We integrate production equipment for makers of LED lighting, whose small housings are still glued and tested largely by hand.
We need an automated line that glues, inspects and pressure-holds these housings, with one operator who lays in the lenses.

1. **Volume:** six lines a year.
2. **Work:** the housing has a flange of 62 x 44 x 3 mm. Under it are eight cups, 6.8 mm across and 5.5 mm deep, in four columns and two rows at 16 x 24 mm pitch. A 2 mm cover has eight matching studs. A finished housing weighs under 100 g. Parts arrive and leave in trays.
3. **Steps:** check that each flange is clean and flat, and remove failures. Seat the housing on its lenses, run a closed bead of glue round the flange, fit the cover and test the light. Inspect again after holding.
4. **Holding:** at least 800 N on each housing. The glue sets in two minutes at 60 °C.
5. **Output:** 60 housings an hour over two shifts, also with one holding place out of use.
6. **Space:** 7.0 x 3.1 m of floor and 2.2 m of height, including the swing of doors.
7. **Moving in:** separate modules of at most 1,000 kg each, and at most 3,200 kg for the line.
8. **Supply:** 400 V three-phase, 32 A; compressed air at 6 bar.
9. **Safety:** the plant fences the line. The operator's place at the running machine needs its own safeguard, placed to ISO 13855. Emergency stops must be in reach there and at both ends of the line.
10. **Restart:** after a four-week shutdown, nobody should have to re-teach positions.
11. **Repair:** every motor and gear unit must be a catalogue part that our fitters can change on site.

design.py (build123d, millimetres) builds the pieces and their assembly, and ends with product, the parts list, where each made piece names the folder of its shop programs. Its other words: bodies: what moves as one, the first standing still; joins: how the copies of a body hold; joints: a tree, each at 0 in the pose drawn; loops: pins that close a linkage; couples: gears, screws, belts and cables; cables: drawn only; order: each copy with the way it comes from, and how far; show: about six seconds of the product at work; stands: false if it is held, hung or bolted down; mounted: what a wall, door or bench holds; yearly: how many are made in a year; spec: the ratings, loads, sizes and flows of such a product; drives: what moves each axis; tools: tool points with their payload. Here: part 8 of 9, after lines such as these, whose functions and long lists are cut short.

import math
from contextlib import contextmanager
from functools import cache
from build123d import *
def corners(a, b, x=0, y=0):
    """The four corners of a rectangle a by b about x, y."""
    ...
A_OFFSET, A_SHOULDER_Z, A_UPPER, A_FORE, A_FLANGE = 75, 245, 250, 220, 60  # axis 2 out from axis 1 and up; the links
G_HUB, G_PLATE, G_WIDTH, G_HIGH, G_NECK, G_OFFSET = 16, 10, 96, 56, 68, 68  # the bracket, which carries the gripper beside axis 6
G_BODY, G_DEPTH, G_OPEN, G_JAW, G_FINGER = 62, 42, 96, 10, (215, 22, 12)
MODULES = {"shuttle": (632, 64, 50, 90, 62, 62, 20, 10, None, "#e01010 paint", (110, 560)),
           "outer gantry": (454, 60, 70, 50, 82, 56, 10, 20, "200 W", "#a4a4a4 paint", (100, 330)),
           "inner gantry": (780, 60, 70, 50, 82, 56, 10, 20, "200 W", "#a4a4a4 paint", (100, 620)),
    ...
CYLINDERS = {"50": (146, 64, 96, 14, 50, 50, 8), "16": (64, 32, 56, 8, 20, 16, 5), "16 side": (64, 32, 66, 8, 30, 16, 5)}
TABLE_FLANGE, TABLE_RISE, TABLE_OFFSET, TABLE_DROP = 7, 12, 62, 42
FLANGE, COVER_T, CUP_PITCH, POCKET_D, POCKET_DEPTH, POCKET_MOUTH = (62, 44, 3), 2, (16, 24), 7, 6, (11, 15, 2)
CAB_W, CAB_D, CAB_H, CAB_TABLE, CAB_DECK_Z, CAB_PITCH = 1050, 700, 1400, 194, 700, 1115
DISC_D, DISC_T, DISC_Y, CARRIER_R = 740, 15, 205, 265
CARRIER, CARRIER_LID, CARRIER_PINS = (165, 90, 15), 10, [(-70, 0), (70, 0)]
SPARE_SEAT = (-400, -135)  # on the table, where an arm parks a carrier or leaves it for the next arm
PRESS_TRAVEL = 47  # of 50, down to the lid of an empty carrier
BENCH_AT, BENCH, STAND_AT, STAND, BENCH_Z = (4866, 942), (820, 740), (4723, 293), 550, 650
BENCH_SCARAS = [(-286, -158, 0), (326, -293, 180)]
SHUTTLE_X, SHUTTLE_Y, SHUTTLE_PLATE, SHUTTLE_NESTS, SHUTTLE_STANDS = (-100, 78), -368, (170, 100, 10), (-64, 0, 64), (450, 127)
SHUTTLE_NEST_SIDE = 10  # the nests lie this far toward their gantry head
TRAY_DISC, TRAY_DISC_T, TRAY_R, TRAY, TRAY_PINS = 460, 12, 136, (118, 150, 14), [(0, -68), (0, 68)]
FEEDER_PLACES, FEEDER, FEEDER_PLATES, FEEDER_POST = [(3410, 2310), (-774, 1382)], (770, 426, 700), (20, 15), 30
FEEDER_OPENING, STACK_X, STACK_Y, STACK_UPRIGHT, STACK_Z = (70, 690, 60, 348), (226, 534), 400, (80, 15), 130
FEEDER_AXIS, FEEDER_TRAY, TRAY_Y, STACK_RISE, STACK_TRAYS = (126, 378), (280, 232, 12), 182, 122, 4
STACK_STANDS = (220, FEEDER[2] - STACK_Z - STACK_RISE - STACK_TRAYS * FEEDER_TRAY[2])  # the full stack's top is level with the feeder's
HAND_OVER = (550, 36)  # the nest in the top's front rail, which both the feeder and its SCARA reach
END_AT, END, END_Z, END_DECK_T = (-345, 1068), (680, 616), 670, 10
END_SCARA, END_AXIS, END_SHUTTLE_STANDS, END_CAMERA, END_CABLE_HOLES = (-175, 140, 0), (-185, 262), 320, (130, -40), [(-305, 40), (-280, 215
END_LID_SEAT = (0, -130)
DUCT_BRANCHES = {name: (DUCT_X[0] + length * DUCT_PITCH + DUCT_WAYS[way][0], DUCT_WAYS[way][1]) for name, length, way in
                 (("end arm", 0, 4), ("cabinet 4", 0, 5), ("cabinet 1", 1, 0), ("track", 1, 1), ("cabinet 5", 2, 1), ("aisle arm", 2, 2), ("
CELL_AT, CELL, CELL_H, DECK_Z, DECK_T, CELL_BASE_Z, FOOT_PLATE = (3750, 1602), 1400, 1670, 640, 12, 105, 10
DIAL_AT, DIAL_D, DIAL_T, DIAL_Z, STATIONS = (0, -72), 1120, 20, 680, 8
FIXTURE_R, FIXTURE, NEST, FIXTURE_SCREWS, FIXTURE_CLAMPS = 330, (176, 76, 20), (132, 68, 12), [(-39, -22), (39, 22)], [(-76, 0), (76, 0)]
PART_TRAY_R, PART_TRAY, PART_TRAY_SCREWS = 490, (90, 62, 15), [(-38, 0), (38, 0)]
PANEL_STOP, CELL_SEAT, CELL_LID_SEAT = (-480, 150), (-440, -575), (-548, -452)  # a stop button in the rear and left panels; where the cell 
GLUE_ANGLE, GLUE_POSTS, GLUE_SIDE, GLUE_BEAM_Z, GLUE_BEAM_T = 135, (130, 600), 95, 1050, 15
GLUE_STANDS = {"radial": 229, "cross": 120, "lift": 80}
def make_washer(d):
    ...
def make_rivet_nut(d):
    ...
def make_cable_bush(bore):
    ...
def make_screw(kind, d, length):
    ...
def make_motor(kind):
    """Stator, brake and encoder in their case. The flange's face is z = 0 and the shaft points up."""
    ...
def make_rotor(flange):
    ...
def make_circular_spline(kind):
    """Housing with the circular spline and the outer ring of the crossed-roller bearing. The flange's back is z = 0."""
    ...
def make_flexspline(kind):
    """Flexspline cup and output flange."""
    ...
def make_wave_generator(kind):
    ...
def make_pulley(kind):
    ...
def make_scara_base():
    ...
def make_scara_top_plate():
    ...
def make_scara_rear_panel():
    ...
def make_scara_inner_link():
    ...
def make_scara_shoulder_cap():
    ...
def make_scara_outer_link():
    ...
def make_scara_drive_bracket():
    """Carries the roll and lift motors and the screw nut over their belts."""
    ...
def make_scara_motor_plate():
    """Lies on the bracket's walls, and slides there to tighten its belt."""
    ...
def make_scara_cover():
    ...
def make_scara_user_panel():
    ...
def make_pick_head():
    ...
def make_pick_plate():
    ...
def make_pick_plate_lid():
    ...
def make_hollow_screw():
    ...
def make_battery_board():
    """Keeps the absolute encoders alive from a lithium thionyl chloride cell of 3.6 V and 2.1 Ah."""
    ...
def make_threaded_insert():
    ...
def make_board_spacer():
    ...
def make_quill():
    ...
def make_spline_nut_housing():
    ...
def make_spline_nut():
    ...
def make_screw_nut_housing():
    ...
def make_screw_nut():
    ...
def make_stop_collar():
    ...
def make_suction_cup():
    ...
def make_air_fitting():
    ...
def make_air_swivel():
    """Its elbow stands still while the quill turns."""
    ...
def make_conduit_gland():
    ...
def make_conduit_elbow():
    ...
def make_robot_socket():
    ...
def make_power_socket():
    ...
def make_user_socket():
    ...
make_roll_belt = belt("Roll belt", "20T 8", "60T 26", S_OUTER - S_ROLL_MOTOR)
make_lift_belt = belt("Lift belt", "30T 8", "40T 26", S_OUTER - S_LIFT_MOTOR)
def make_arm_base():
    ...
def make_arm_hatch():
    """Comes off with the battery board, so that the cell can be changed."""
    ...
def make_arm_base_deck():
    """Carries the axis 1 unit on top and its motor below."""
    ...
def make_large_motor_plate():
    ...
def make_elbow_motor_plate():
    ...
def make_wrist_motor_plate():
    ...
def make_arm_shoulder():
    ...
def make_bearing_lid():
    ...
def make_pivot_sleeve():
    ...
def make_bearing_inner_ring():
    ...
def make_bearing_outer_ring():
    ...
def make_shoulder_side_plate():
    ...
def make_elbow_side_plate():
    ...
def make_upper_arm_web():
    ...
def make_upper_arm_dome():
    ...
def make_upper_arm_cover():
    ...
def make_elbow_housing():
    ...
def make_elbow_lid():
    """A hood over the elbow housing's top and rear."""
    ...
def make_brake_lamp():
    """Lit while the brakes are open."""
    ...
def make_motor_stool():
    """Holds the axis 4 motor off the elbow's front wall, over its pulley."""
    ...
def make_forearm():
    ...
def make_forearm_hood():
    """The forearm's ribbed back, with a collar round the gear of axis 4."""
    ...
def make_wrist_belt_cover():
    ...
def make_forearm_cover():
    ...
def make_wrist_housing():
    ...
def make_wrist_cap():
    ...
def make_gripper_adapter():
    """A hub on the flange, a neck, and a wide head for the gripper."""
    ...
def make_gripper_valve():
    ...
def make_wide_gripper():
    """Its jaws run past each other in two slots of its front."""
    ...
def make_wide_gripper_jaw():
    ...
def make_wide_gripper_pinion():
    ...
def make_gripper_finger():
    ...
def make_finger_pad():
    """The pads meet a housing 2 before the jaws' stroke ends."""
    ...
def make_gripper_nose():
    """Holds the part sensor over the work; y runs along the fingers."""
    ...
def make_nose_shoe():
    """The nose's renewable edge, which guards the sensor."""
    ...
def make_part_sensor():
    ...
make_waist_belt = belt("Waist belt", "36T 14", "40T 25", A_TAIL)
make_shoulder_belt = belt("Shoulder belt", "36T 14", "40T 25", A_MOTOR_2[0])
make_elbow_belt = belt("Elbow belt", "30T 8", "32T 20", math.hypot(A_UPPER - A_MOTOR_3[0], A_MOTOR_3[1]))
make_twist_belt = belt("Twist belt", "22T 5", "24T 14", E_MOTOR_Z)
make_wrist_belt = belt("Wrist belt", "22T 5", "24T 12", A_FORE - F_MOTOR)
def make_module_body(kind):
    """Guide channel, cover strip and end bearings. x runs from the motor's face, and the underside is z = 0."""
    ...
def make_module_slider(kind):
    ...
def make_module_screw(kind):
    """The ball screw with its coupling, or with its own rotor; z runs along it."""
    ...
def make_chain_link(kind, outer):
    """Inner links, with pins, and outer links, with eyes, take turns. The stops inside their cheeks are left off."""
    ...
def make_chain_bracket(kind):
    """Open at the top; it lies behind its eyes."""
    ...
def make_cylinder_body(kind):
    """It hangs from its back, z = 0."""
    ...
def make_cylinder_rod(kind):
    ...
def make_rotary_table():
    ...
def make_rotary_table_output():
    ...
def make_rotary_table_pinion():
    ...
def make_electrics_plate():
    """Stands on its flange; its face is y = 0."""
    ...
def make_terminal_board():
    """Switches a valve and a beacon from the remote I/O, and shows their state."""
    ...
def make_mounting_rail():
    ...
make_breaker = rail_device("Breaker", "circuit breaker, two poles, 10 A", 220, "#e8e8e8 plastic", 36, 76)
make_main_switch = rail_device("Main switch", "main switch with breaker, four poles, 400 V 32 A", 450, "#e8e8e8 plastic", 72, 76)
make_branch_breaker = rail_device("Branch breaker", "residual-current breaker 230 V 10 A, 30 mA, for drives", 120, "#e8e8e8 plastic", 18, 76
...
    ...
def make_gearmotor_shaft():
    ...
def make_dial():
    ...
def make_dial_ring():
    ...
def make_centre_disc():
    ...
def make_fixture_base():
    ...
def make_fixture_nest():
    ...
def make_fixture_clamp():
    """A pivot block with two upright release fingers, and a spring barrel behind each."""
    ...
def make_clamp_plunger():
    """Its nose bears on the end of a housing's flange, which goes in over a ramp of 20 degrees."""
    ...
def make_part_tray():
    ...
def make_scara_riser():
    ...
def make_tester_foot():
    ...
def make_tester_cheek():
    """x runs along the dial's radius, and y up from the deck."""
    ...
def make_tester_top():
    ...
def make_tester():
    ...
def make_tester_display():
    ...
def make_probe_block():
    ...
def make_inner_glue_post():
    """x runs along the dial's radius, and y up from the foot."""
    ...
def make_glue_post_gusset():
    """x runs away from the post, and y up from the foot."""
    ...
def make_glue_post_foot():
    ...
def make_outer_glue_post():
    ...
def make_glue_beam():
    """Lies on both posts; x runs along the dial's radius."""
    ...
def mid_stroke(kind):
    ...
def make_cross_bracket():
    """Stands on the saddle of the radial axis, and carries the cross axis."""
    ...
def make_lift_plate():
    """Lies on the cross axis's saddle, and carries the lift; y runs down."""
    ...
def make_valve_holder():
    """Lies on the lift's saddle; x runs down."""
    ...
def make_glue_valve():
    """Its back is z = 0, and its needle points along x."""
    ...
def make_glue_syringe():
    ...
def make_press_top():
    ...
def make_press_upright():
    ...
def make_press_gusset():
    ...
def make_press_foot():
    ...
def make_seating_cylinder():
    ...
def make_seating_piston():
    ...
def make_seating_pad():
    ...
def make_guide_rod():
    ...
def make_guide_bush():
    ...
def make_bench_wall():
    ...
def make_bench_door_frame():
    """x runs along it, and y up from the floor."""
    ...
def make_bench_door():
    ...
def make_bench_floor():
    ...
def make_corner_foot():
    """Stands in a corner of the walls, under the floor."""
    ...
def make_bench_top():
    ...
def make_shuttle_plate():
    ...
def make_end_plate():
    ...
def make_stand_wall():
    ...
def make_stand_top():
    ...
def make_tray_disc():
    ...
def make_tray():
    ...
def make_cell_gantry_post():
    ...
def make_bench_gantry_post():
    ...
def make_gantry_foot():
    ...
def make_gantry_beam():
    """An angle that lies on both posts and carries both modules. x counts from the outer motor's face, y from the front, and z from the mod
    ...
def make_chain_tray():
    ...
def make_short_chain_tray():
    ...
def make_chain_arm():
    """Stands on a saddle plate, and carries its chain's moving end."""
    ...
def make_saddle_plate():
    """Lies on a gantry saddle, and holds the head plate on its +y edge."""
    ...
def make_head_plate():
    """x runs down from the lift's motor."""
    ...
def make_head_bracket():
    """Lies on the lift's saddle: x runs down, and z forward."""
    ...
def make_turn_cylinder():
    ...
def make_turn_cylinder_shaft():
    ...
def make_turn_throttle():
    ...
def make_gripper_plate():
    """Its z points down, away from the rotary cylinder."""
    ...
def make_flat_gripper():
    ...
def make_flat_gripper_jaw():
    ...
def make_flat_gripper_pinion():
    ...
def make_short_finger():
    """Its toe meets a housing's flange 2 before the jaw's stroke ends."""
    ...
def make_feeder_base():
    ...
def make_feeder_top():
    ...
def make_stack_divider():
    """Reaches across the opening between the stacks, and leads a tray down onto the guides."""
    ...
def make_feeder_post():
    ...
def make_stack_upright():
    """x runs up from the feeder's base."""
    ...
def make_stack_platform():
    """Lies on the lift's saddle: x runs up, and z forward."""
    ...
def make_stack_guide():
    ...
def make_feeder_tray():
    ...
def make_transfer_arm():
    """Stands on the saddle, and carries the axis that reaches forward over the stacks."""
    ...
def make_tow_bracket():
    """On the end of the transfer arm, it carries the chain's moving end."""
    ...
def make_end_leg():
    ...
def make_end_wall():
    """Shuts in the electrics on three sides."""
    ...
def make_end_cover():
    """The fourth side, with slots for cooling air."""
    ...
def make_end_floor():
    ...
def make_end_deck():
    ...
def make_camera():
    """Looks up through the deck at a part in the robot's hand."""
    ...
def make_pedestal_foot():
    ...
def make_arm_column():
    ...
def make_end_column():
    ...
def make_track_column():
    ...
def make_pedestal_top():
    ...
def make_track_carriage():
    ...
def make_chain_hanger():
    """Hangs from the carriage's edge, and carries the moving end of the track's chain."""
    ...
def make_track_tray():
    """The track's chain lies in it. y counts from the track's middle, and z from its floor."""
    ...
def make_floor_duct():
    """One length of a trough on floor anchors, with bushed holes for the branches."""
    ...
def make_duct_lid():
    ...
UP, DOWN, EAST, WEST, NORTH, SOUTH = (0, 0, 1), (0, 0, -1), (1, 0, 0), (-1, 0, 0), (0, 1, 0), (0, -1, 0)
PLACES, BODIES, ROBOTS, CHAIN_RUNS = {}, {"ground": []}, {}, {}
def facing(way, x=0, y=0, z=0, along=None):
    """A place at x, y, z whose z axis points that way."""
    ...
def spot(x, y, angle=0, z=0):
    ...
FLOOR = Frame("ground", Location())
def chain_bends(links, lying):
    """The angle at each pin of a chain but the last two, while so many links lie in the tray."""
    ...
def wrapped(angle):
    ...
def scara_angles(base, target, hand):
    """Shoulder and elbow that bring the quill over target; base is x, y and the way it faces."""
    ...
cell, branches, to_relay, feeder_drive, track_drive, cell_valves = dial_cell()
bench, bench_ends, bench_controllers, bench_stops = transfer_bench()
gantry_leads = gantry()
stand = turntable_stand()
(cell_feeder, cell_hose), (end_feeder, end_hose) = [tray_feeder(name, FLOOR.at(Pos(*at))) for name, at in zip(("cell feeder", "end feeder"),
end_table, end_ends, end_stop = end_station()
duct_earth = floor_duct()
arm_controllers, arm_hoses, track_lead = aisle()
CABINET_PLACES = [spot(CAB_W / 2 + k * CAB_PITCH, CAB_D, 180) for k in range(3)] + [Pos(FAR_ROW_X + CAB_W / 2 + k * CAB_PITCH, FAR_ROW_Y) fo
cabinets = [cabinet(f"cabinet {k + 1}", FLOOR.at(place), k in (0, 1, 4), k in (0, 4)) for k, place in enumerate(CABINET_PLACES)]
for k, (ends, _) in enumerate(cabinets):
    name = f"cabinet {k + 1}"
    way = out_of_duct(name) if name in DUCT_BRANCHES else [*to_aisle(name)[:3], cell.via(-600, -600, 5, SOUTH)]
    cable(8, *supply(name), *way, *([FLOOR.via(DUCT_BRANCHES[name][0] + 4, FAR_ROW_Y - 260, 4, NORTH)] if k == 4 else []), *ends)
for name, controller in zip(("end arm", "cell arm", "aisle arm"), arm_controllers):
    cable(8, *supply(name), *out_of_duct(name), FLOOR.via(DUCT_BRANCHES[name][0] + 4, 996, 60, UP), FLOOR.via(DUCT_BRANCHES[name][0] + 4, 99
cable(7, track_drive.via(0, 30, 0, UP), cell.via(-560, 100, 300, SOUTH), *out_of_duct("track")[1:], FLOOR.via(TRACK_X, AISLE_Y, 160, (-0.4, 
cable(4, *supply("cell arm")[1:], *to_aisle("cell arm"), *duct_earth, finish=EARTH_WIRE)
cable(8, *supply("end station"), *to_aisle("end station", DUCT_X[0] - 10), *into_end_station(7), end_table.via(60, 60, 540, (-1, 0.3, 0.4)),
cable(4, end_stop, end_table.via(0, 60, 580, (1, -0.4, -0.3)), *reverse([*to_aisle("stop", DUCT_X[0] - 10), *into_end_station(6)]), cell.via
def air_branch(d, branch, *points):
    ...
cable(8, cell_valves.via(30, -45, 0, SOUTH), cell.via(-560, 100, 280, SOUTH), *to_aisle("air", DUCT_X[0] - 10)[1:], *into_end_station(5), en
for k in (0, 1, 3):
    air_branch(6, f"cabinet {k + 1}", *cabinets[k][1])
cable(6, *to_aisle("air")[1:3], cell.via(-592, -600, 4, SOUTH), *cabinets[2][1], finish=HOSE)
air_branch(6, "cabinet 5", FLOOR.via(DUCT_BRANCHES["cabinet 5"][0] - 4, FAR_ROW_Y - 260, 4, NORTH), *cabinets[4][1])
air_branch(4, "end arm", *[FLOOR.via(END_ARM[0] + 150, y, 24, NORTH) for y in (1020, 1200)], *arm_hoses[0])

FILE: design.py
air_branch(4, "cell arm", FLOOR.via(DUCT_BRANCHES["cell arm"][0] + 60, 985, 70, (1, 0, 0.5)), *arm_hoses[1])
air_branch(4, "aisle arm", *arm_hoses[2])


# ======== One cycle of the line ========
def scara_to(name, nest, hand=1):
    """The moves that bring a SCARA's cups over the frame nest, in line with its x, and down to it."""
    base, lips, drawn = ROBOTS[name]
    work = Plane(base.place.inverse() * nest.place)
    shoulder, elbow = scara_angles((0, 0, 0), (work.origin.X, work.origin.Y), hand)
    roll = wrapped(math.degrees(math.atan2(work.x_dir.Y, work.x_dir.X)) - shoulder - elbow - drawn[2])
    return {f"{name} shoulder": shoulder - drawn[0], f"{name} elbow": elbow - drawn[1], f"{name} roll": roll}, {f"{name} lift": nest.point()[2] - lips.point()[2]}


def visit(name, nest, above=0):
    return [*scara_to(name, nest), {f"{name} lift": above}]


def arm_to(name, grasp, above=0, track=0):
    """The move that brings an arm's finger tips down to the frame grasp, with the gripper's nose toward that frame's x."""
    base = ROBOTS[name][0]
    hand = Plane(base.place.inverse() * Pos(-track, 0, above) * grasp.place * facing(DOWN, along=NORTH) * Pos(0, -G_OFFSET, -HAND_LENGTH))
    wrist = hand.origin - Vector(0, 0, A_SHOULDER_Z)
    waist = math.degrees(math.atan2(wrist.Y, wrist.X))
    out = math.hypot(wrist.X, wrist.Y) - A_OFFSET
    bend = math.acos((out ** 2 + wrist.Z ** 2 - A_UPPER ** 2 - A_FORE ** 2) / (2 * A_UPPER * A_FORE))
    shoulder = math.degrees(math.atan2(out, wrist.Z) - math.atan2(A_FORE * math.sin(bend), A_UPPER + A_FORE * math.cos(bend)))
    elbow = math.degrees(bend) - 90
    forearm = Rot(0, 0, waist) * Rot(0, shoulder + elbow, 0)
    ahead = Plane(forearm).to_local_coords(hand.z_dir)
    twist, pitch = math.degrees(math.atan2(ahead.Y, -ahead.Z)), math.degrees(math.acos(ahead.X))
    across = Plane(forearm * Rot(twist, 0, 0) * Rot(0, pitch, 0) * facing(EAST)).to_local_coords(hand.x_dir)
    return arm_pose(name, waist, shoulder, elbow, twist, pitch, 90 + wrapped(math.degrees(math.atan2(across.Y, across.X)) - 90))


def arm_pose(name, *angles):
    return {f"{name} {axis}": round(angle - start, 2) for axis, angle, start in zip(("waist", "shoulder", "elbow", "twist", "wrist", "flange"), angles, ROBOTS[name][1])}


def handle(name, grasp, before, after, track=0, above=30):
    """Over a grasp with the jaws as before, down to it, the jaws to after, and up again."""
    over = arm_to(name, grasp, above, track)
    return [{**over, f"{name} grip": before}, arm_to(name, grasp, 0, track), {f"{name} grip": after}, over]


def take(name, grasp, jaws, **more):
    return handle(name, grasp, *jaws, **more)


def leave(name, grasp, jaws, **more):
    return handle(name, grasp, *jaws[::-1], **more)


def head_to(side, nest):
    """The moves that bring a gantry head over the frame nest, and its finger tips down to it."""
    (x, _, z), (u, _, w) = ROBOTS[side + " head"].point(), nest.point()
    return {f"{side} gantry": x - u}, {f"{side} head lift": z - w}


def feeder_cycle(name):
    """A part from the tray to the hand-over nest; then the tray to the other stack."""
    over = lambda x, y: {f"{name} transfer": x - STACK_X[0], f"{name} reach": TRAY_Y - y}
    stroke = [{f"{name} pick": CYLINDERS["16 side"][4]}, {f"{name} pick": 0}]
    return [{f"{name} full lift": -10}, {**over(STACK_X[1] + 4 * CUP_PITCH[0], TRAY_Y + 2.5 * CUP_PITCH[1]), f"{name} full lift": 0}, *stroke, over(*HAND_OVER), *stroke,
            {**over(STACK_X[1], TRAY_Y), f"{name} full lift": COVER_T, f"{name} empty lift": STACK_STANDS[1] - STACK_STANDS[0] + (STACK_TRAYS - 1) * FEEDER_TRAY[2] + COVER_T}, *stroke, over(STACK_X[0], TRAY_Y), *stroke]


def on_dial(angle, radius, z, turn=0):
    return cell.at(spot(*DIAL_AT, angle, DIAL_Z) * spot(radius, 0, turn, z))


def in_tray(angle):
    return stand.at(spot(0, 0, angle, BENCH_Z + TABLE_RISE + TRAY_DISC_T) * spot(TRAY_R + 1.5 * CUP_PITCH[1], 2 * CUP_PITCH[0], 90, TRAY[2] + FLANGE[2]))


def on_shuttle(k, y, z=FLANGE[2]):
    """A nest of a shuttle, at y on the bench."""
    return bench.at(Pos(SHUTTLE_X[k] + (2 * k - 1) * SHUTTLE_NEST_SIDE, y, BENCH_Z + MODULES["shuttle"][4] + SHUTTLE_PLATE[2] + z))


def shuttle_to(k, y):
    """The move that brings its rear nest there."""
    return {f"shuttle {k + 1}": y - SHUTTLE_Y - SHUTTLE_STANDS[k] - SHUTTLE_NESTS[-1]}


def on_end_plate(run, z):
    return end_table.at(Pos(END_AXIS[0] + END_SHUTTLE_STANDS + run, END_AXIS[1], END_Z + MODULES["feeder"][4] + SHUTTLE_PLATE[2] + z))


def tucked(name, *waists):
    """An arm drawn in, so that it can turn between the cabinets."""
    return [arm_pose(name, waist, 8, 20, 0, 62, 180) for waist in waists]


def reared(*waists):
    """The cell arm leant back, so that it can turn past the guard's corner post."""
    return [arm_pose("cell arm", waist, -55, -35, 0, 95, 180) for waist in waists]


def wait(steps):
    return [{}] * steps


def with_chains(moves, seconds):
    """The steps of the show. A move that draws chains along is cut wherever one of their links lies down or rises, and bends them pin by pin; the last two pins follow by themselves."""
    steps, pose = [], {}
    for move in moves:
        drawn, cuts = {joint: CHAIN_RUNS[joint] for joint in move if joint in CHAIN_RUNS}, {0, 1}
        for joint, (*_, per_mm) in drawn.items():
            start, end = pose.get(joint, 0) * per_mm, move[joint] * per_mm
            cuts |= {round((n - start) / (end - start), 6) for n in range(math.floor(min(start, end)) + 1, math.ceil(max(start, end)))}
        for last, part in zip(sorted(cuts), sorted(cuts)[1:]):
            step = {joint: pose.get(joint, 0) + part * (value - pose.get(joint, 0)) for joint, value in move.items()}
            for joint, (links, lying, per_mm) in drawn.items():
                bends = zip(chain_bends(links, lying + step[joint] * per_mm), chain_bends(links, lying))
                step |= {f"{joint} chain {k + 1}": now - before for k, (now, before) in enumerate(bends)}
            steps.append({"move": {joint: round(value, 3) for joint, value in step.items()}, "seconds": round(seconds * (part - last), 4), "steady": bool(drawn)})
        pose |= move
    return steps


HAND_LENGTH, BEAD = A_FLANGE + G_HUB + G_PLATE + G_FINGER[0], corners(FLANGE[0] - 5, FLANGE[1] - 5, 0, mid_stroke("cross") - GLUE_STANDS["cross"])
ON_CARRIER, ON_HOUSING, HEAD_OPEN, HEAD_SHUT, HEAD_UP = (6, -0.5), (-21, -24), 4, -2, -50  # an arm's jaws, open and shut; a gantry head's jaws, and its lift
HOUSING_GRASP = Pos(0, 0, -6) * Rot(0, -12, 0)  # from the top of its nest; leaning so, the cell arm reaches both fixture and carrier
IN_TRAY, IN_FIXTURE, FINISHED = PART_TRAY[2], FIXTURE[2] + NEST[2] + FLANGE[2], FLANGE[2] + COVER_T
GLUE_DROP = ROBOTS["glue"].point()[2] - DIAL_Z - IN_FIXTURE - 1
AT_SCARAS, AT_GANTRY = BENCH_SCARAS[0][1], ROBOTS["inner head"].point()[1] - BENCH_AT[1]  # where the shuttles' nests stop
on_discs = [FLOOR.at(place * Pos(0, DISC_Y - CARRIER_R, CAB_DECK_Z + TABLE_RISE + DISC_T + 5)) for place in CABINET_PLACES]
hand_over, cell_seat, turned_round = FLOOR.at(CABINET_PLACES[3] * Pos(*SPARE_SEAT, CAB_DECK_Z + 5)), cell.at(spot(*CELL_SEAT, 180, DECK_Z)), Rot(0, 0, 180)
lid_on, lid_off = cell_seat.at(Pos(0, 0, CARRIER[2] + 2)), cell.at(spot(*CELL_LID_SEAT, 180, DECK_Z + 2))
feed_nest, end_nest = [FLOOR.at(Pos(*at) * Pos(*HAND_OVER, FEEDER[2] + z)) for at, z in zip(FEEDER_PLACES, (COVER_T, FINISHED))]
at_hatch, at_camera = scara_to("load SCARA", feed_nest.at(Pos(0, -130)))[0], scara_to("end SCARA", end_table.at(Pos(*END_CAMERA)))[0]
drawn_back = arm_pose("end arm", 0, -35, 20, 0, 15, -35)  # from the end SCARA
before_disc = arm_to("end arm", on_discs[0].at(turned_round * Pos(0, 50)), 60)
presses = [f"cabinet {k + 1}" for k in range(len(cabinets))]
(to_shuttle_1, onto_shuttle_1), (to_shuttle_2, onto_shuttle_2) = [head_to(side, on_shuttle(k, AT_GANTRY, 0.5)) for k, side in enumerate(("inner", "outer"))]
to_dial, onto_dial = head_to("inner", on_dial(315, PART_TRAY_R, IN_TRAY + 0.5))
CYCLES = [[{"dial": 360 / STATIONS}, {}, {"seating press": 72, "tester probe": 17}, *wait(2), {"seating press": 0, "tester probe": 0}],
          [{f"{name} table": 180 for name in presses}, {f"{name} press": PRESS_TRAVEL for name in presses}, *wait(22), {f"{name} press": 0 for name in presses}],
          [{"tray table": 95}, *visit("left SCARA", in_tray(95)), *visit("left SCARA", on_shuttle(1, AT_SCARAS)), scara_to("left SCARA", in_tray(95))[0], *wait(4),
           *visit("left SCARA", on_shuttle(1, AT_SCARAS)), *visit("left SCARA", on_shuttle(0, AT_SCARAS))],
          [{"right SCARA shoulder": -50, **shuttle_to(1, AT_SCARAS)}, *wait(7), *visit("right SCARA", on_shuttle(1, AT_SCARAS)), {"right SCARA shoulder": -50, "right SCARA elbow": 0}],
          [{"inner head lift": HEAD_UP, "inner head grip": HEAD_OPEN, **shuttle_to(0, AT_SCARAS)}, to_shuttle_1, *wait(15), shuttle_to(0, AT_GANTRY), onto_shuttle_1, {"inner head grip": HEAD_SHUT}, {"inner head lift": HEAD_UP},
           to_dial, {"inner head turn": -45}, onto_dial, {"inner head grip": HEAD_OPEN}, {"inner head lift": HEAD_UP}, {"inner gantry": 0, "inner head turn": 0, "inner head grip": HEAD_SHUT, "shuttle 1": 0}],
          [{"outer head lift": HEAD_UP, "outer head grip": HEAD_OPEN}, *wait(14), {**to_shuttle_2, **shuttle_to(1, AT_GANTRY)}, onto_shuttle_2, {"outer head grip": HEAD_SHUT}, {"outer head lift": HEAD_UP},
           {"outer gantry": 0}, {"outer head lift": 0}, {"outer head turn": 90}, {"outer head grip": HEAD_OPEN}],
          [{}, *visit("load SCARA", on_dial(45, PART_TRAY_R, IN_TRAY + FLANGE[2], 180), 10), *visit("load SCARA", on_dial(45, FIXTURE_R, IN_FIXTURE, 180)), *wait(1),
           at_hatch, *wait(3), *visit("load SCARA", feed_nest), at_hatch, *visit("load SCARA", on_dial(45, PART_TRAY_R, IN_TRAY + COVER_T, 180))],

          [{}, *[{"glue radial": BEAD[k][0], "glue cross": BEAD[k][1], "glue lift": GLUE_DROP * down} for k, down in zip((0, 0, 1, 3, 2, 0, 0), (0, 1, 1, 1, 1, 1, 0))], {"glue radial": 68, "glue cross": 0}],
          [*wait(6), *visit("cover SCARA", on_dial(GLUE_ANGLE, PART_TRAY_R, IN_TRAY + COVER_T)), *visit("cover SCARA", on_dial(GLUE_ANGLE, FIXTURE_R, IN_FIXTURE + COVER_T)),
           {"cover SCARA shoulder": 0, "cover SCARA elbow": 0}],
          [*take("cell arm", lid_on, ON_CARRIER), *leave("cell arm", lid_off, ON_CARRIER, above=120), *take("cell arm", on_dial(225, FIXTURE_R, IN_FIXTURE - FLANGE[2], 180).at(HOUSING_GRASP), ON_HOUSING),
           *leave("cell arm", cell_seat.at(Pos(0, 0, CARRIER[2]) * HOUSING_GRASP), ON_HOUSING, above=80), *take("cell arm", lid_off, ON_CARRIER), *leave("cell arm", lid_on, ON_CARRIER)[:3],
           *take("cell arm", cell_seat.at(Pos(0, 0, 5)), ON_CARRIER, above=120)[1:], *reared(-10, -130), *tucked("cell arm", -145), *leave("cell arm", on_discs[2].at(turned_round), ON_CARRIER),
           *tucked("cell arm", -145), *reared(-130, 0)],
          [*tucked("aisle arm", 0), {"track": 700}, *take("aisle arm", on_discs[2].at(turned_round), ON_CARRIER, track=700), *tucked("aisle arm", -30, 120), *leave("aisle arm", on_discs[4], ON_CARRIER, track=700),
           *tucked("aisle arm", 120), {"track": 0}, *tucked("aisle arm", -90), *take("aisle arm", on_discs[1], ON_CARRIER), *tucked("aisle arm", -90, 150), {"track": -590},
           *leave("aisle arm", hand_over.at(turned_round), ON_CARRIER, track=-590), *tucked("aisle arm", 150), {"track": 0}, *tucked("aisle arm", 0)],
          [drawn_back, *tucked("end arm", 0, -150), *take("end arm", hand_over, ON_CARRIER, above=120), *tucked("end arm", -150, -30), *wait(4), {"end shuttle": 150},
           *leave("end arm", on_end_plate(150, 5).at(turned_round), ON_CARRIER, above=90), *tucked("end arm", -30, 120), before_disc, *take("end arm", on_discs[0].at(turned_round), ON_CARRIER), before_disc, *tucked("end arm", 120, 0), drawn_back],
          [{"end SCARA lift": 15, "end shuttle": -60}, *visit("end SCARA", on_end_plate(-60, CARRIER[2] + CARRIER_LID), 15), *visit("end SCARA", end_table.at(Pos(*END_LID_SEAT, END_Z + CARRIER_LID)), 15),
           *visit("end SCARA", on_end_plate(-60, CARRIER[2] + FINISHED), 15), at_camera, *wait(1), *visit("end SCARA", end_nest, 15), {"end SCARA shoulder": 0, "end SCARA elbow": 0}],
          feeder_cycle("cell feeder"), feeder_cycle("end feeder")]
MOVES = [{joint: value for cycle in CYCLES for move in cycle[k:k + 1] for joint, value in move.items()} for k in range(max(map(len, CYCLES)))]
HOME = {joint: 0 for move in MOVES for joint in move if joint != "dial" and not joint.endswith("table")}
SHOW = [*with_chains([*MOVES, HOME], 0.35), {"light": True, "seconds": 0.5}]


if __name__ == "__main__":
    assembly = Compound(children=[
        *[place * make_motor("30 W") for place in PLACES["Motor 30 W"]],  # Motor 30 W
        *[place * make_rotor(25) for place in PLACES["Rotor 30 W"]],  # Rotor 30 W
        *[place * make_motor("30 W brake") for place in PLACES["Motor 30 W brake"]],  # Motor 30 W brake
        *[place * make_rotor(25) for place in PLACES["Rotor 30 W brake"]],  # Rotor 30 W brake
        *[place * make_motor("100 W") for place in PLACES["Motor 100 W"]],  # Motor 100 W
        *[place * make_rotor(40) for place in PLACES["Rotor 100 W"]],  # Rotor 100 W
        *[place * make_motor("100 W brake") for place in PLACES["Motor 100 W brake"]],  # Motor 100 W brake
        *[place * make_rotor(40) for place in PLACES["Rotor 100 W brake"]],  # Rotor 100 W brake
        *[place * make_motor("200 W") for place in PLACES["Motor 200 W"]],  # Motor 200 W
        *[place * make_rotor(60) for place in PLACES["Rotor 200 W"]],  # Rotor 200 W
        *[place * make_motor("200 W brake") for place in PLACES["Motor 200 W brake"]],  # Motor 200 W brake
        *[place * make_rotor(60) for place in PLACES["Rotor 200 W brake"]],  # Rotor 200 W brake
        *[place * make_circular_spline("17 direct") for place in PLACES["Circular spline 17 direct"]],  # Circular spline 17 direct
        *[place * make_flexspline("17 direct") for place in PLACES["Flexspline 17 direct"]],  # Flexspline 17 direct
        *[place * make_wave_generator("17 direct") for place in PLACES["Wave generator 17 direct"]],  # Wave generator 17 direct
        *[place * make_circular_spline("11 direct") for place in PLACES["Circular spline 11 direct"]],  # Circular spline 11 direct
        *[place * make_flexspline("11 direct") for place in PLACES["Flexspline 11 direct"]],  # Flexspline 11 direct
        *[place * make_wave_generator("11 direct") for place in PLACES["Wave generator 11 direct"]],  # Wave generator 11 direct
        *[place * make_circular_spline("20 hollow") for place in PLACES["Circular spline 20 hollow"]],  # Circular spline 20 hollow
        *[place * make_flexspline("20 hollow") for place in PLACES["Flexspline 20 hollow"]],  # Flexspline 20 hollow
        *[place * make_wave_generator("20 hollow") for place in PLACES["Wave generator 20 hollow"]],  # Wave generator 20 hollow
        *[place * make_circular_spline("17 hollow") for place in PLACES["Circular spline 17 hollow"]],  # Circular spline 17 hollow
        *[place * make_flexspline("17 hollow") for place in PLACES["Flexspline 17 hollow"]],  # Flexspline 17 hollow
        *[place * make_wave_generator("17 hollow") for place in PLACES["Wave generator 17 hollow"]],  # Wave generator 17 hollow
        *[place * make_circular_spline("11 hollow") for place in PLACES["Circular spline 11 hollow"]],  # Circular spline 11 hollow
        *[place * make_flexspline("11 hollow") for place in PLACES["Flexspline 11 hollow"]],  # Flexspline 11 hollow
        *[place * make_wave_generator("11 hollow") for place in PLACES["Wave generator 11 hollow"]],  # Wave generator 11 hollow
        *[place * make_circular_spline("11 long") for place in PLACES["Circular spline 11 long"]],  # Circular spline 11 long
        *[place * make_flexspline("11 long") for place in PLACES["Flexspline 11 long"]],  # Flexspline 11 long
        *[place * make_wave_generator("11 long") for place in PLACES["Wave generator 11 long"]],  # Wave generator 11 long
        *[place * make_pulley("20T 8") for place in PLACES["Pulley 20T 8"]],  # Pulley 20T 8
        *[place * make_pulley("30T 8") for place in PLACES["Pulley 30T 8"]],  # Pulley 30T 8
        *[place * make_pulley("40T 26") for place in PLACES["Pulley 40T 26"]],  # Pulley 40T 26
        *[place * make_pulley("60T 26") for place in PLACES["Pulley 60T 26"]],  # Pulley 60T 26
        *[place * make_pulley("36T 14") for place in PLACES["Pulley 36T 14"]],  # Pulley 36T 14
        *[place * make_pulley("40T 25") for place in PLACES["Pulley 40T 25"]],  # Pulley 40T 25
        *[place * make_pulley("32T 20") for place in PLACES["Pulley 32T 20"]],  # Pulley 32T 20
        *[place * make_pulley("22T 5") for place in PLACES["Pulley 22T 5"]],  # Pulley 22T 5
        *[place * make_pulley("24T 12") for place in PLACES["Pulley 24T 12"]],  # Pulley 24T 12
        *[place * make_pulley("24T 14") for place in PLACES["Pulley 24T 14"]],  # Pulley 24T 14
        *[place * make_scara_base() for place in PLACES["SCARA base"]],  # SCARA base
        *[place * make_scara_top_plate() for place in PLACES["SCARA top plate"]],  # SCARA top plate
        *[place * make_scara_rear_panel() for place in PLACES["SCARA rear panel"]],  # SCARA rear panel
        *[place * make_scara_inner_link() for place in PLACES["SCARA inner link"]],  # SCARA inner link
        *[place * make_scara_shoulder_cap() for place in PLACES["SCARA shoulder cap"]],  # SCARA shoulder cap
        *[place * make_scara_outer_link() for place in PLACES["SCARA outer link"]],  # SCARA outer link
        *[place * make_scara_drive_bracket() for place in PLACES["SCARA drive bracket"]],  # SCARA drive bracket
        *[place * make_scara_motor_plate() for place in PLACES["SCARA motor plate"]],  # SCARA motor plate
        *[place * make_scara_cover() for place in PLACES["SCARA cover"]],  # SCARA cover
        *[place * make_scara_user_panel() for place in PLACES["SCARA user panel"]],  # SCARA user panel
        *[place * make_pick_head() for place in PLACES["Pick head"]],  # Pick head
        *[place * make_pick_plate() for place in PLACES["Pick plate"]],  # Pick plate
        *[place * make_pick_plate_lid() for place in PLACES["Pick plate lid"]],  # Pick plate lid
        *[place * make_hollow_screw() for place in PLACES["Hollow screw"]],  # Hollow screw
        *[place * make_battery_board() for place in PLACES["Battery board"]],  # Battery board
        *[place * make_threaded_insert() for place in PLACES["Threaded insert"]],  # Threaded insert
        *[place * make_board_spacer() for place in PLACES["Board spacer"]],  # Board spacer
        *[place * make_quill() for place in PLACES["Quill"]],  # Quill
        *[place * make_spline_nut_housing() for place in PLACES["Spline nut housing"]],  # Spline nut housing
        *[place * make_spline_nut() for place in PLACES["Spline nut"]],  # Spline nut
        *[place * make_screw_nut_housing() for place in PLACES["Screw nut housing"]],  # Screw nut housing
        *[place * make_screw_nut() for place in PLACES["Screw nut"]],  # Screw nut
        *[place * make_stop_collar() for place in PLACES["Stop collar"]],  # Stop collar
        *[place * make_suction_cup() for place in PLACES["Suction cup"]],  # Suction cup
        *[place * make_air_fitting() for place in PLACES["Air fitting"]],  # Air fitting
        *[place * make_air_swivel() for place in PLACES["Air swivel"]],  # Air swivel
        *[place * make_conduit_gland() for place in PLACES["Conduit gland"]],  # Conduit gland
        *[place * make_conduit_elbow() for place in PLACES["Conduit elbow"]],  # Conduit elbow
        *[place * make_robot_socket() for place in PLACES["Robot socket"]],  # Robot socket
        *[place * make_power_socket() for place in PLACES["Power socket"]],  # Power socket
        *[place * make_user_socket() for place in PLACES["User socket"]],  # User socket
        *[place * make_roll_belt() for place in PLACES["Roll belt"]],  # Roll belt
        *[place * make_lift_belt() for place in PLACES["Lift belt"]],  # Lift belt
        *[place * make_arm_base() for place in PLACES["Arm base"]],  # Arm base
        *[place * make_arm_hatch() for place in PLACES["Arm hatch"]],  # Arm hatch
        *[place * make_arm_base_deck() for place in PLACES["Arm base deck"]],  # Arm base deck
        *[place * make_large_motor_plate() for place in PLACES["Large motor plate"]],  # Large motor plate
        *[place * make_elbow_motor_plate() for place in PLACES["Elbow motor plate"]],  # Elbow motor plate
        *[place * make_wrist_motor_plate() for place in PLACES["Wrist motor plate"]],  # Wrist motor plate
        *[place * make_arm_shoulder() for place in PLACES["Arm shoulder"]],  # Arm shoulder
        *[place * make_bearing_lid() for place in PLACES["Bearing lid"]],  # Bearing lid
        *[place * make_pivot_sleeve() for place in PLACES["Pivot sleeve"]],  # Pivot sleeve
        *[place * make_bearing_inner_ring() for place in PLACES["Bearing inner ring"]],  # Bearing inner ring
        *[place * make_bearing_outer_ring() for place in PLACES["Bearing outer ring"]],  # Bearing outer ring
        *[place * make_shoulder_side_plate() for place in PLACES["Shoulder side plate"]],  # Shoulder side plate
        *[place * make_elbow_side_plate() for place in PLACES["Elbow side plate"]],  # Elbow side plate
        *[place * make_upper_arm_web() for place in PLACES["Upper arm web"]],  # Upper arm web
        *[place * make_upper_arm_dome() for place in PLACES["Upper arm dome"]],  # Upper arm dome
        *[place * make_upper_arm_cover() for place in PLACES["Upper arm cover"]],  # Upper arm cover
        *[place * make_elbow_housing() for place in PLACES["Elbow housing"]],  # Elbow housing
        *[place * make_elbow_lid() for place in PLACES["Elbow lid"]],  # Elbow lid
        *[place * make_brake_lamp() for place in PLACES["Brake lamp"]],  # Brake lamp
        *[place * make_motor_stool() for place in PLACES["Motor stool"]],  # Motor stool
        *[place * make_forearm() for place in PLACES["Forearm"]],  # Forearm
        *[place * make_forearm_hood() for place in PLACES["Forearm hood"]],  # Forearm hood
        *[place * make_wrist_belt_cover() for place in PLACES["Wrist belt cover"]],  # Wrist belt cover
        *[place * make_forearm_cover() for place in PLACES["Forearm cover"]],  # Forearm cover
        *[place * make_wrist_housing() for place in PLACES["Wrist housing"]],  # Wrist housing
        *[place * make_wrist_cap() for place in PLACES["Wrist cap"]],  # Wrist cap
        *[place * make_gripper_adapter() for place in PLACES["Gripper adapter"]],  # Gripper adapter
        *[place * make_gripper_valve() for place in PLACES["Gripper valve"]],  # Gripper valve
        *[place * make_wide_gripper() for place in PLACES["Wide gripper"]],  # Wide gripper
        *[place * make_wide_gripper_jaw() for place in PLACES["Wide gripper jaw"]],  # Wide gripper jaw
        *[place * make_wide_gripper_pinion() for place in PLACES["Wide gripper pinion"]],  # Wide gripper pinion
        *[place * make_gripper_finger() for place in PLACES["Gripper finger"]],  # Gripper finger
        *[place * make_finger_pad() for place in PLACES["Finger pad"]],  # Finger pad
        *[place * make_gripper_nose() for place in PLACES["Gripper nose"]],  # Gripper nose
        *[place * make_nose_shoe() for place in PLACES["Nose shoe"]],  # Nose shoe
        *[place * make_part_sensor() for place in PLACES["Part sensor"]],  # Part sensor
        *[place * make_waist_belt() for place in PLACES["Waist belt"]],  # Waist belt
        *[place * make_shoulder_belt() for place in PLACES["Shoulder belt"]],  # Shoulder belt
        *[place * make_elbow_belt() for place in PLACES["Elbow belt"]],  # Elbow belt
        *[place * make_twist_belt() for place in PLACES["Twist belt"]],  # Twist belt
        *[place * make_wrist_belt() for place in PLACES["Wrist belt"]],  # Wrist belt
        *[place * make_module_body("shuttle") for place in PLACES["Module body shuttle"]],  # Module body shuttle
        *[place * make_module_slider("shuttle") for place in PLACES["Module slider shuttle"]],  # Module slider shuttle
        *[place * make_module_screw("shuttle") for place in PLACES["Module screw shuttle"]],  # Module screw shuttle
        *[place * make_module_body("outer gantry") for place in PLACES["Module body outer gantry"]],  # Module body outer gantry
        *[place * make_module_slider("outer gantry") for place in PLACES["Module slider outer gantry"]],  # Module slider outer gantry
        *[place * make_module_screw("outer gantry") for place in PLACES["Module screw outer gantry"]],  # Module screw outer gantry
        *[place * make_module_body("inner gantry") for place in PLACES["Module body inner gantry"]],  # Module body inner gantry
        *[place * make_module_slider("inner gantry") for place in PLACES["Module slider inner gantry"]],  # Module slider inner gantry
        *[place * make_module_screw("inner gantry") for place in PLACES["Module screw inner gantry"]],  # Module screw inner gantry
        *[place * make_module_body("head") for place in PLACES["Module body head"]],  # Module body head
        *[place * make_module_slider("head") for place in PLACES["Module slider head"]],  # Module slider head
        *[place * make_module_screw("head") for place in PLACES["Module screw head"]],  # Module screw head
        *[place * make_module_body("glue") for place in PLACES["Module body glue"]],  # Module body glue
        *[place * make_module_slider("glue") for place in PLACES["Module slider glue"]],  # Module slider glue
        *[place * make_module_screw("glue") for place in PLACES["Module screw glue"]],  # Module screw glue
        *[place * make_module_body("cross") for place in PLACES["Module body cross"]],  # Module body cross
        *[place * make_module_slider("cross") for place in PLACES["Module slider cross"]],  # Module slider cross
        *[place * make_module_screw("cross") for place in PLACES["Module screw cross"]],  # Module screw cross
        *[place * make_module_body("reach") for place in PLACES["Module body reach"]],  # Module body reach
        *[place * make_module_slider("reach") for place in PLACES["Module slider reach"]],  # Module slider reach
        *[place * make_module_screw("reach") for place in PLACES["Module screw reach"]],  # Module screw reach
        *[place * make_module_body("feeder") for place in PLACES["Module body feeder"]],  # Module body feeder
        *[place * make_module_slider("feeder") for place in PLACES["Module slider feeder"]],  # Module slider feeder
        *[place * make_module_screw("feeder") for place in PLACES["Module screw feeder"]],  # Module screw feeder
        *[place * make_module_body("track") for place in PLACES["Module body track"]],  # Module body track
        *[place * make_module_slider("track") for place in PLACES["Module slider track"]],  # Module slider track
        *[place * make_module_screw("track") for place in PLACES["Module screw track"]],  # Module screw track
        *[place * make_chain_link("small", False) for place in PLACES["Chain inner link small"]],  # Chain inner link small
        *[place * make_chain_link("small", True) for place in PLACES["Chain outer link small"]],  # Chain outer link small
        *[place * make_chain_bracket("small") for place in PLACES["Chain bracket small"]],  # Chain bracket small
        *[place * make_chain_link("large", False) for place in PLACES["Chain inner link large"]],  # Chain inner link large
        *[place * make_chain_link("large", True) for place in PLACES["Chain outer link large"]],  # Chain outer link large
        *[place * make_chain_bracket("large") for place in PLACES["Chain bracket large"]],  # Chain bracket large
        *[place * make_cylinder_body("50") for place in PLACES["Cylinder body 50"]],  # Cylinder body 50
        *[place * make_cylinder_rod("50") for place in PLACES["Cylinder rod 50"]],  # Cylinder rod 50
        *[place * make_cylinder_body("16") for place in PLACES["Cylinder body 16"]],  # Cylinder body 16
        *[place * make_cylinder_rod("16") for place in PLACES["Cylinder rod 16"]],  # Cylinder rod 16
        *[place * make_cylinder_body("16 side") for place in PLACES["Cylinder body 16 side"]],  # Cylinder body 16 side
        *[place * make_cylinder_rod("16 side") for place in PLACES["Cylinder rod 16 side"]],  # Cylinder rod 16 side
        *[place * make_rotary_table() for place in PLACES["Rotary table"]],  # Rotary table
        *[place * make_rotary_table_output() for place in PLACES["Rotary table output"]],  # Rotary table output
        *[place * make_rotary_table_pinion() for place in PLACES["Rotary table pinion"]],  # Rotary table pinion
        *[place * make_electrics_plate() for place in PLACES["Electrics plate"]],  # Electrics plate
        *[place * make_terminal_board() for place in PLACES["Terminal board"]],  # Terminal board
        *[place * make_mounting_rail() for place in PLACES["Mounting rail"]],  # Mounting rail
        *[place * make_breaker() for place in PLACES["Breaker"]],  # Breaker
        *[place * make_main_switch() for place in PLACES["Main switch"]],  # Main switch
        *[place * make_branch_breaker() for place in PLACES["Branch breaker"]],  # Branch breaker
        *[place * make_motor_breaker() for place in PLACES["Motor breaker"]],  # Motor breaker
        *[place * make_power_supply() for place in PLACES["Power supply"]],  # Power supply
        *[place * make_remote_io() for place in PLACES["Remote IO"]],  # Remote IO
        *[place * make_valve_terminal() for place in PLACES["Valve terminal"]],  # Valve terminal
        *[place * make_plc() for place in PLACES["PLC"]],  # PLC
        *[place * make_safety_relay() for place in PLACES["Safety relay"]],  # Safety relay
        *[place * make_contactor() for place in PLACES["Contactor"]],  # Contactor
        *[place * make_servo_drive() for place in PLACES["Servo drive"]],  # Servo drive
        *[place * make_inverter() for place in PLACES["Inverter"]],  # Inverter
        *[place * make_robot_controller() for place in PLACES["Robot controller"]],  # Robot controller
        *[place * make_levelling_foot() for place in PLACES["Levelling foot"]],  # Levelling foot
        *[place * make_lock_nut() for place in PLACES["Lock nut"]],  # Lock nut
        *[place * make_short_dowel() for place in PLACES["Short dowel"]],  # Short dowel
        *[place * make_long_dowel() for place in PLACES["Long dowel"]],  # Long dowel
        *[place * make_small_dowel() for place in PLACES["Small dowel"]],  # Small dowel
        *[place * make_locating_pin() for place in PLACES["Locating pin"]],  # Locating pin
        *[place * make_monitor() for place in PLACES["Monitor"]],  # Monitor
        *[place * make_monitor_nipple() for place in PLACES["Monitor nipple"]],  # Monitor nipple
        *[place * make_hinge_pin() for place in PLACES["Hinge pin"]],  # Hinge pin
        *[place * make_hinge_barrel() for place in PLACES["Hinge barrel"]],  # Hinge barrel
        *[place * make_left_hinge_pin() for place in PLACES["Left hinge pin"]],  # Left hinge pin
        *[place * make_left_hinge_barrel() for place in PLACES["Left hinge barrel"]],  # Left hinge barrel
        *[place * make_door_catch() for place in PLACES["Door catch"]],  # Door catch
        *[place * make_earth_stud() for place in PLACES["Earth stud"]],  # Earth stud
        *[place * make_cabinet_shell() for place in PLACES["Cabinet shell"]],  # Cabinet shell
        *[place * make_cabinet_roof() for place in PLACES["Cabinet roof"]],  # Cabinet roof
        *[place * make_cabinet_front() for place in PLACES["Cabinet front"]],  # Cabinet front
        *[place * make_monitor_front() for place in PLACES["Monitor front"]],  # Monitor front
        *[place * make_cabinet_apron() for place in PLACES["Cabinet apron"]],  # Cabinet apron
        *[place * make_service_hatch() for place in PLACES["Service hatch"]],  # Service hatch
        *[place * make_window_frame() for place in PLACES["Window frame"]],  # Window frame
        *[place * make_window_pane() for place in PLACES["Window pane"]],  # Window pane
        *[place * make_cabinet_post() for place in PLACES["Cabinet post"]],  # Cabinet post
        *[place * make_cabinet_leg() for place in PLACES["Cabinet leg"]],  # Cabinet leg
        *[place * make_cabinet_rail() for place in PLACES["Cabinet rail"]],  # Cabinet rail
        *[place * make_cabinet_floor() for place in PLACES["Cabinet floor"]],  # Cabinet floor
        *[place * make_cabinet_deck() for place in PLACES["Cabinet deck"]],  # Cabinet deck
        *[place * make_vent_collar() for place in PLACES["Vent collar"]],  # Vent collar
        *[place * make_vent_rim() for place in PLACES["Vent rim"]],  # Vent rim
        *[place * make_beacon_stem() for place in PLACES["Beacon stem"]],  # Beacon stem
        *[place * make_beacon_lamp() for place in PLACES["Beacon lamp"]],  # Beacon lamp
        *[place * make_table_disc() for place in PLACES["Table disc"]],  # Table disc
        *[place * make_carrier_nest() for place in PLACES["Carrier nest"]],  # Carrier nest
        *[place * make_carrier_lid() for place in PLACES["Carrier lid"]],  # Carrier lid
        *[place * make_press_post() for place in PLACES["Press post"]],  # Press post
        *[place * make_press_bridge() for place in PLACES["Press bridge"]],  # Press bridge
        *[place * make_platen() for place in PLACES["Platen"]],  # Platen
        *[place * make_heat_barrier() for place in PLACES["Heat barrier"]],  # Heat barrier
        *[place * make_heater() for place in PLACES["Heater"]],  # Heater
        *[place * make_anvil() for place in PLACES["Anvil"]],  # Anvil
        *[place * make_anvil_shim() for place in PLACES["Anvil shim"]],  # Anvil shim
        *[place * make_monitor_arm() for place in PLACES["Monitor arm"]],  # Monitor arm
        *[place * make_monitor_stub() for place in PLACES["Monitor stub"]],  # Monitor stub
        *[place * make_monitor_plate() for place in PLACES["Monitor plate"]],  # Monitor plate
        *[place * make_monitor_backing() for place in PLACES["Monitor backing"]],  # Monitor backing
        *[place * make_cell_leg() for place in PLACES["Cell leg"]],  # Cell leg
        *[place * make_cell_rail() for place in PLACES["Cell rail"]],  # Cell rail
        *[place * make_cell_button_rail() for place in PLACES["Cell button rail"]],  # Cell button rail
        *[place * make_cell_cross_rail() for place in PLACES["Cell cross rail"]],  # Cell cross rail
        *[place * make_foot_plate() for place in PLACES["Foot plate"]],  # Foot plate
        *[place * make_cell_floor() for place in PLACES["Cell floor"]],  # Cell floor
        *[place * make_cell_panel() for place in PLACES["Cell panel"]],  # Cell panel
        *[place * make_cell_front_panel() for place in PLACES["Cell front panel"]],  # Cell front panel
        *[place * make_cell_filler() for place in PLACES["Cell filler"]],  # Cell filler
        *[place * make_cell_half_panel() for place in PLACES["Cell half panel"]],  # Cell half panel
        *[place * make_cell_door() for place in PLACES["Cell door"]],  # Cell door
        *[place * make_door_handle() for place in PLACES["Door handle"]],  # Door handle
        *[place * make_cell_deck() for place in PLACES["Cell deck"]],  # Cell deck
        *[place * make_guard_post() for place in PLACES["Guard post"]],  # Guard post
        *[place * make_slot_nut() for place in PLACES["Slot nut"]],  # Slot nut
        *[place * make_guard_front_rail() for place in PLACES["Guard front rail"]],  # Guard front rail
        *[place * make_guard_back_rail() for place in PLACES["Guard back rail"]],  # Guard back rail
        *[place * make_guard_side_rail() for place in PLACES["Guard side rail"]],  # Guard side rail
        *[place * make_roof_bar() for place in PLACES["Roof bar"]],  # Roof bar
        *[place * make_glazing_channel() for place in PLACES["Glazing channel"]],  # Glazing channel
        *[place * make_left_front_sill() for place in PLACES["Left front sill"]],  # Left front sill
        *[place * make_right_front_sill() for place in PLACES["Right front sill"]],  # Right front sill
        *[place * make_side_sill() for place in PLACES["Side sill"]],  # Side sill
        *[place * make_back_sill() for place in PLACES["Back sill"]],  # Back sill
        *[place * make_left_front_pane() for place in PLACES["Left front pane"]],  # Left front pane
        *[place * make_right_front_pane() for place in PLACES["Right front pane"]],  # Right front pane
        *[place * make_side_pane() for place in PLACES["Side pane"]],  # Side pane
        *[place * make_back_pane() for place in PLACES["Back pane"]],  # Back pane
        *[place * make_guard_roof() for place in PLACES["Guard roof"]],  # Guard roof
        *[place * make_corner_cube() for place in PLACES["Corner cube"]],  # Corner cube
        *[place * make_corner_bracket() for place in PLACES["Corner bracket"]],  # Corner bracket
        *[place * make_roof_lamp() for place in PLACES["Roof lamp"]],  # Roof lamp
        *[place * make_light_curtain() for place in PLACES["Light curtain"]],  # Light curtain
        *[place * make_tower_base() for place in PLACES["Tower base"]],  # Tower base
        *[place * make_tower_green() for place in PLACES["Tower green"]],  # Tower green
        *[place * make_tower_yellow() for place in PLACES["Tower yellow"]],  # Tower yellow
        *[place * make_tower_red() for place in PLACES["Tower red"]],  # Tower red
        *[place * make_start_button() for place in PLACES["Start button"]],  # Start button
        *[place * make_stop_button() for place in PLACES["Stop button"]],  # Stop button
        *[place * make_panel_stop_button() for place in PLACES["Panel stop button"]],  # Panel stop button
        *[place * make_isolator() for place in PLACES["Isolator"]],  # Isolator
        *[place * make_presence_sensor() for place in PLACES["Presence sensor"]],  # Presence sensor
        *[place * make_indexer() for place in PLACES["Indexer"]],  # Indexer
        *[place * make_indexer_turret() for place in PLACES["Indexer turret"]],  # Indexer turret
        *[place * make_indexer_cam() for place in PLACES["Indexer cam"]],  # Indexer cam
        *[place * make_dwell_switch() for place in PLACES["Dwell switch"]],  # Dwell switch
        *[place * make_gearmotor() for place in PLACES["Gearmotor"]],  # Gearmotor
        *[place * make_gearmotor_shaft() for place in PLACES["Gearmotor shaft"]],  # Gearmotor shaft
        *[place * make_dial() for place in PLACES["Dial"]],  # Dial
        *[place * make_dial_ring() for place in PLACES["Dial ring"]],  # Dial ring
        *[place * make_centre_disc() for place in PLACES["Centre disc"]],  # Centre disc
        *[place * make_fixture_base() for place in PLACES["Fixture base"]],  # Fixture base
        *[place * make_fixture_nest() for place in PLACES["Fixture nest"]],  # Fixture nest

        *[place * make_fixture_clamp() for place in PLACES["Fixture clamp"]],  # Fixture clamp
        *[place * make_clamp_plunger() for place in PLACES["Clamp plunger"]],  # Clamp plunger
        *[place * make_part_tray() for place in PLACES["Part tray"]],  # Part tray
        *[place * make_scara_riser() for place in PLACES["SCARA riser"]],  # SCARA riser
        *[place * make_tester_foot() for place in PLACES["Tester foot"]],  # Tester foot
        *[place * make_tester_cheek() for place in PLACES["Tester cheek"]],  # Tester cheek
        *[place * make_tester_top() for place in PLACES["Tester top"]],  # Tester top
        *[place * make_tester() for place in PLACES["Tester"]],  # Tester
        *[place * make_tester_display() for place in PLACES["Tester display"]],  # Tester display
        *[place * make_probe_block() for place in PLACES["Probe block"]],  # Probe block
        *[place * make_inner_glue_post() for place in PLACES["Inner glue post"]],  # Inner glue post
        *[place * make_glue_post_gusset() for place in PLACES["Glue post gusset"]],  # Glue post gusset
        *[place * make_glue_post_foot() for place in PLACES["Glue post foot"]],  # Glue post foot
        *[place * make_outer_glue_post() for place in PLACES["Outer glue post"]],  # Outer glue post
        *[place * make_glue_beam() for place in PLACES["Glue beam"]],  # Glue beam
        *[place * make_cross_bracket() for place in PLACES["Cross bracket"]],  # Cross bracket
        *[place * make_lift_plate() for place in PLACES["Lift plate"]],  # Lift plate
        *[place * make_valve_holder() for place in PLACES["Valve holder"]],  # Valve holder
        *[place * make_glue_valve() for place in PLACES["Glue valve"]],  # Glue valve
        *[place * make_glue_syringe() for place in PLACES["Glue syringe"]],  # Glue syringe
        *[place * make_press_top() for place in PLACES["Press top"]],  # Press top
        *[place * make_press_upright() for place in PLACES["Press upright"]],  # Press upright
        *[place * make_press_gusset() for place in PLACES["Press gusset"]],  # Press gusset
        *[place * make_press_foot() for place in PLACES["Press foot"]],  # Press foot
        *[place * make_seating_cylinder() for place in PLACES["Seating cylinder"]],  # Seating cylinder
        *[place * make_seating_piston() for place in PLACES["Seating piston"]],  # Seating piston
        *[place * make_seating_pad() for place in PLACES["Seating pad"]],  # Seating pad
        *[place * make_guide_rod() for place in PLACES["Guide rod"]],  # Guide rod
        *[place * make_guide_bush() for place in PLACES["Guide bush"]],  # Guide bush
        *[place * make_bench_wall() for place in PLACES["Bench wall"]],  # Bench wall
        *[place * make_bench_door_frame() for place in PLACES["Bench door frame"]],  # Bench door frame
        *[place * make_bench_door() for place in PLACES["Bench door"]],  # Bench door
        *[place * make_bench_floor() for place in PLACES["Bench floor"]],  # Bench floor
        *[place * make_corner_foot() for place in PLACES["Corner foot"]],  # Corner foot
        *[place * make_bench_top() for place in PLACES["Bench top"]],  # Bench top
        *[place * make_shuttle_plate() for place in PLACES["Shuttle plate"]],  # Shuttle plate
        *[place * make_end_plate() for place in PLACES["End plate"]],  # End plate
        *[place * make_stand_wall() for place in PLACES["Stand wall"]],  # Stand wall
        *[place * make_stand_top() for place in PLACES["Stand top"]],  # Stand top
        *[place * make_tray_disc() for place in PLACES["Tray disc"]],  # Tray disc
        *[place * make_tray() for place in PLACES["Tray"]],  # Tray
        *[place * make_cell_gantry_post() for place in PLACES["Cell gantry post"]],  # Cell gantry post
        *[place * make_bench_gantry_post() for place in PLACES["Bench gantry post"]],  # Bench gantry post
        *[place * make_gantry_foot() for place in PLACES["Gantry foot"]],  # Gantry foot
        *[place * make_gantry_beam() for place in PLACES["Gantry beam"]],  # Gantry beam
        *[place * make_chain_tray() for place in PLACES["Chain tray"]],  # Chain tray
        *[place * make_short_chain_tray() for place in PLACES["Short chain tray"]],  # Short chain tray
        *[place * make_chain_arm() for place in PLACES["Chain arm"]],  # Chain arm
        *[place * make_saddle_plate() for place in PLACES["Saddle plate"]],  # Saddle plate
        *[place * make_head_plate() for place in PLACES["Head plate"]],  # Head plate
        *[place * make_head_bracket() for place in PLACES["Head bracket"]],  # Head bracket
        *[place * make_turn_cylinder() for place in PLACES["Turn cylinder"]],  # Turn cylinder
        *[place * make_turn_cylinder_shaft() for place in PLACES["Turn cylinder shaft"]],  # Turn cylinder shaft
        *[place * make_turn_throttle() for place in PLACES["Turn throttle"]],  # Turn throttle
        *[place * make_gripper_plate() for place in PLACES["Gripper plate"]],  # Gripper plate
        *[place * make_flat_gripper() for place in PLACES["Flat gripper"]],  # Flat gripper
        *[place * make_flat_gripper_jaw() for place in PLACES["Flat gripper jaw"]],  # Flat gripper jaw
        *[place * make_flat_gripper_pinion() for place in PLACES["Flat gripper pinion"]],  # Flat gripper pinion
        *[place * make_short_finger() for place in PLACES["Short finger"]],  # Short finger
        *[place * make_feeder_base() for place in PLACES["Feeder base"]],  # Feeder base
        *[place * make_feeder_top() for place in PLACES["Feeder top"]],  # Feeder top
        *[place * make_stack_divider() for place in PLACES["Stack divider"]],  # Stack divider
        *[place * make_feeder_post() for place in PLACES["Feeder post"]],  # Feeder post
        *[place * make_stack_upright() for place in PLACES["Stack upright"]],  # Stack upright
        *[place * make_stack_platform() for place in PLACES["Stack platform"]],  # Stack platform
        *[place * make_stack_guide() for place in PLACES["Stack guide"]],  # Stack guide
        *[place * make_feeder_tray() for place in PLACES["Feeder tray"]],  # Feeder tray
        *[place * make_transfer_arm() for place in PLACES["Transfer arm"]],  # Transfer arm
        *[place * make_tow_bracket() for place in PLACES["Tow bracket"]],  # Tow bracket
        *[place * make_end_leg() for place in PLACES["End leg"]],  # End leg
        *[place * make_end_wall() for place in PLACES["End wall"]],  # End wall
        *[place * make_end_cover() for place in PLACES["End cover"]],  # End cover
        *[place * make_end_floor() for place in PLACES["End floor"]],  # End floor
        *[place * make_end_deck() for place in PLACES["End deck"]],  # End deck
        *[place * make_camera() for place in PLACES["Camera"]],  # Camera
        *[place * make_pedestal_foot() for place in PLACES["Pedestal foot"]],  # Pedestal foot
        *[place * make_arm_column() for place in PLACES["Arm column"]],  # Arm column
        *[place * make_end_column() for place in PLACES["End column"]],  # End column
        *[place * make_track_column() for place in PLACES["Track column"]],  # Track column
        *[place * make_pedestal_top() for place in PLACES["Pedestal top"]],  # Pedestal top
        *[place * make_track_carriage() for place in PLACES["Track carriage"]],  # Track carriage
        *[place * make_chain_hanger() for place in PLACES["Chain hanger"]],  # Chain hanger
        *[place * make_track_tray() for place in PLACES["Track tray"]],  # Track tray
        *[place * make_floor_duct() for place in PLACES["Floor duct"]],  # Floor duct
        *[place * make_duct_lid() for place in PLACES["Duct lid"]],  # Duct lid
        *[place * make_rivet_nut(6) for place in PLACES["Rivet nut M6"]],  # Rivet nut M6
        *[place * make_rivet_nut(5) for place in PLACES["Rivet nut M5"]],  # Rivet nut M5
        *[place * make_cable_bush(60) for place in PLACES["Cable bush 60"]],  # Cable bush 60
        *[place * make_cable_bush(24) for place in PLACES["Cable bush 24"]],  # Cable bush 24
        *[place * make_cable_bush(8) for place in PLACES["Cable bush 8"]],  # Cable bush 8
        *[place * make_washer(6) for place in PLACES["Washer M6"]],  # Washer M6
        *[place * make_washer(5) for place in PLACES["Washer M5"]],  # Washer M5
        *[place * make_cable_bush(16) for place in PLACES["Cable bush 16"]],  # Cable bush 16
        *[place * make_washer(3) for place in PLACES["Washer M3"]],  # Washer M3
        *[place * make_screw("Button screw", 3, 8) for place in PLACES["Button screw M3x8"]],  # Button screw M3x8
        *[place * make_screw("Button screw", 4, 6) for place in PLACES["Button screw M4x6"]],  # Button screw M4x6
        *[place * make_screw("Button screw", 4, 10) for place in PLACES["Button screw M4x10"]],  # Button screw M4x10
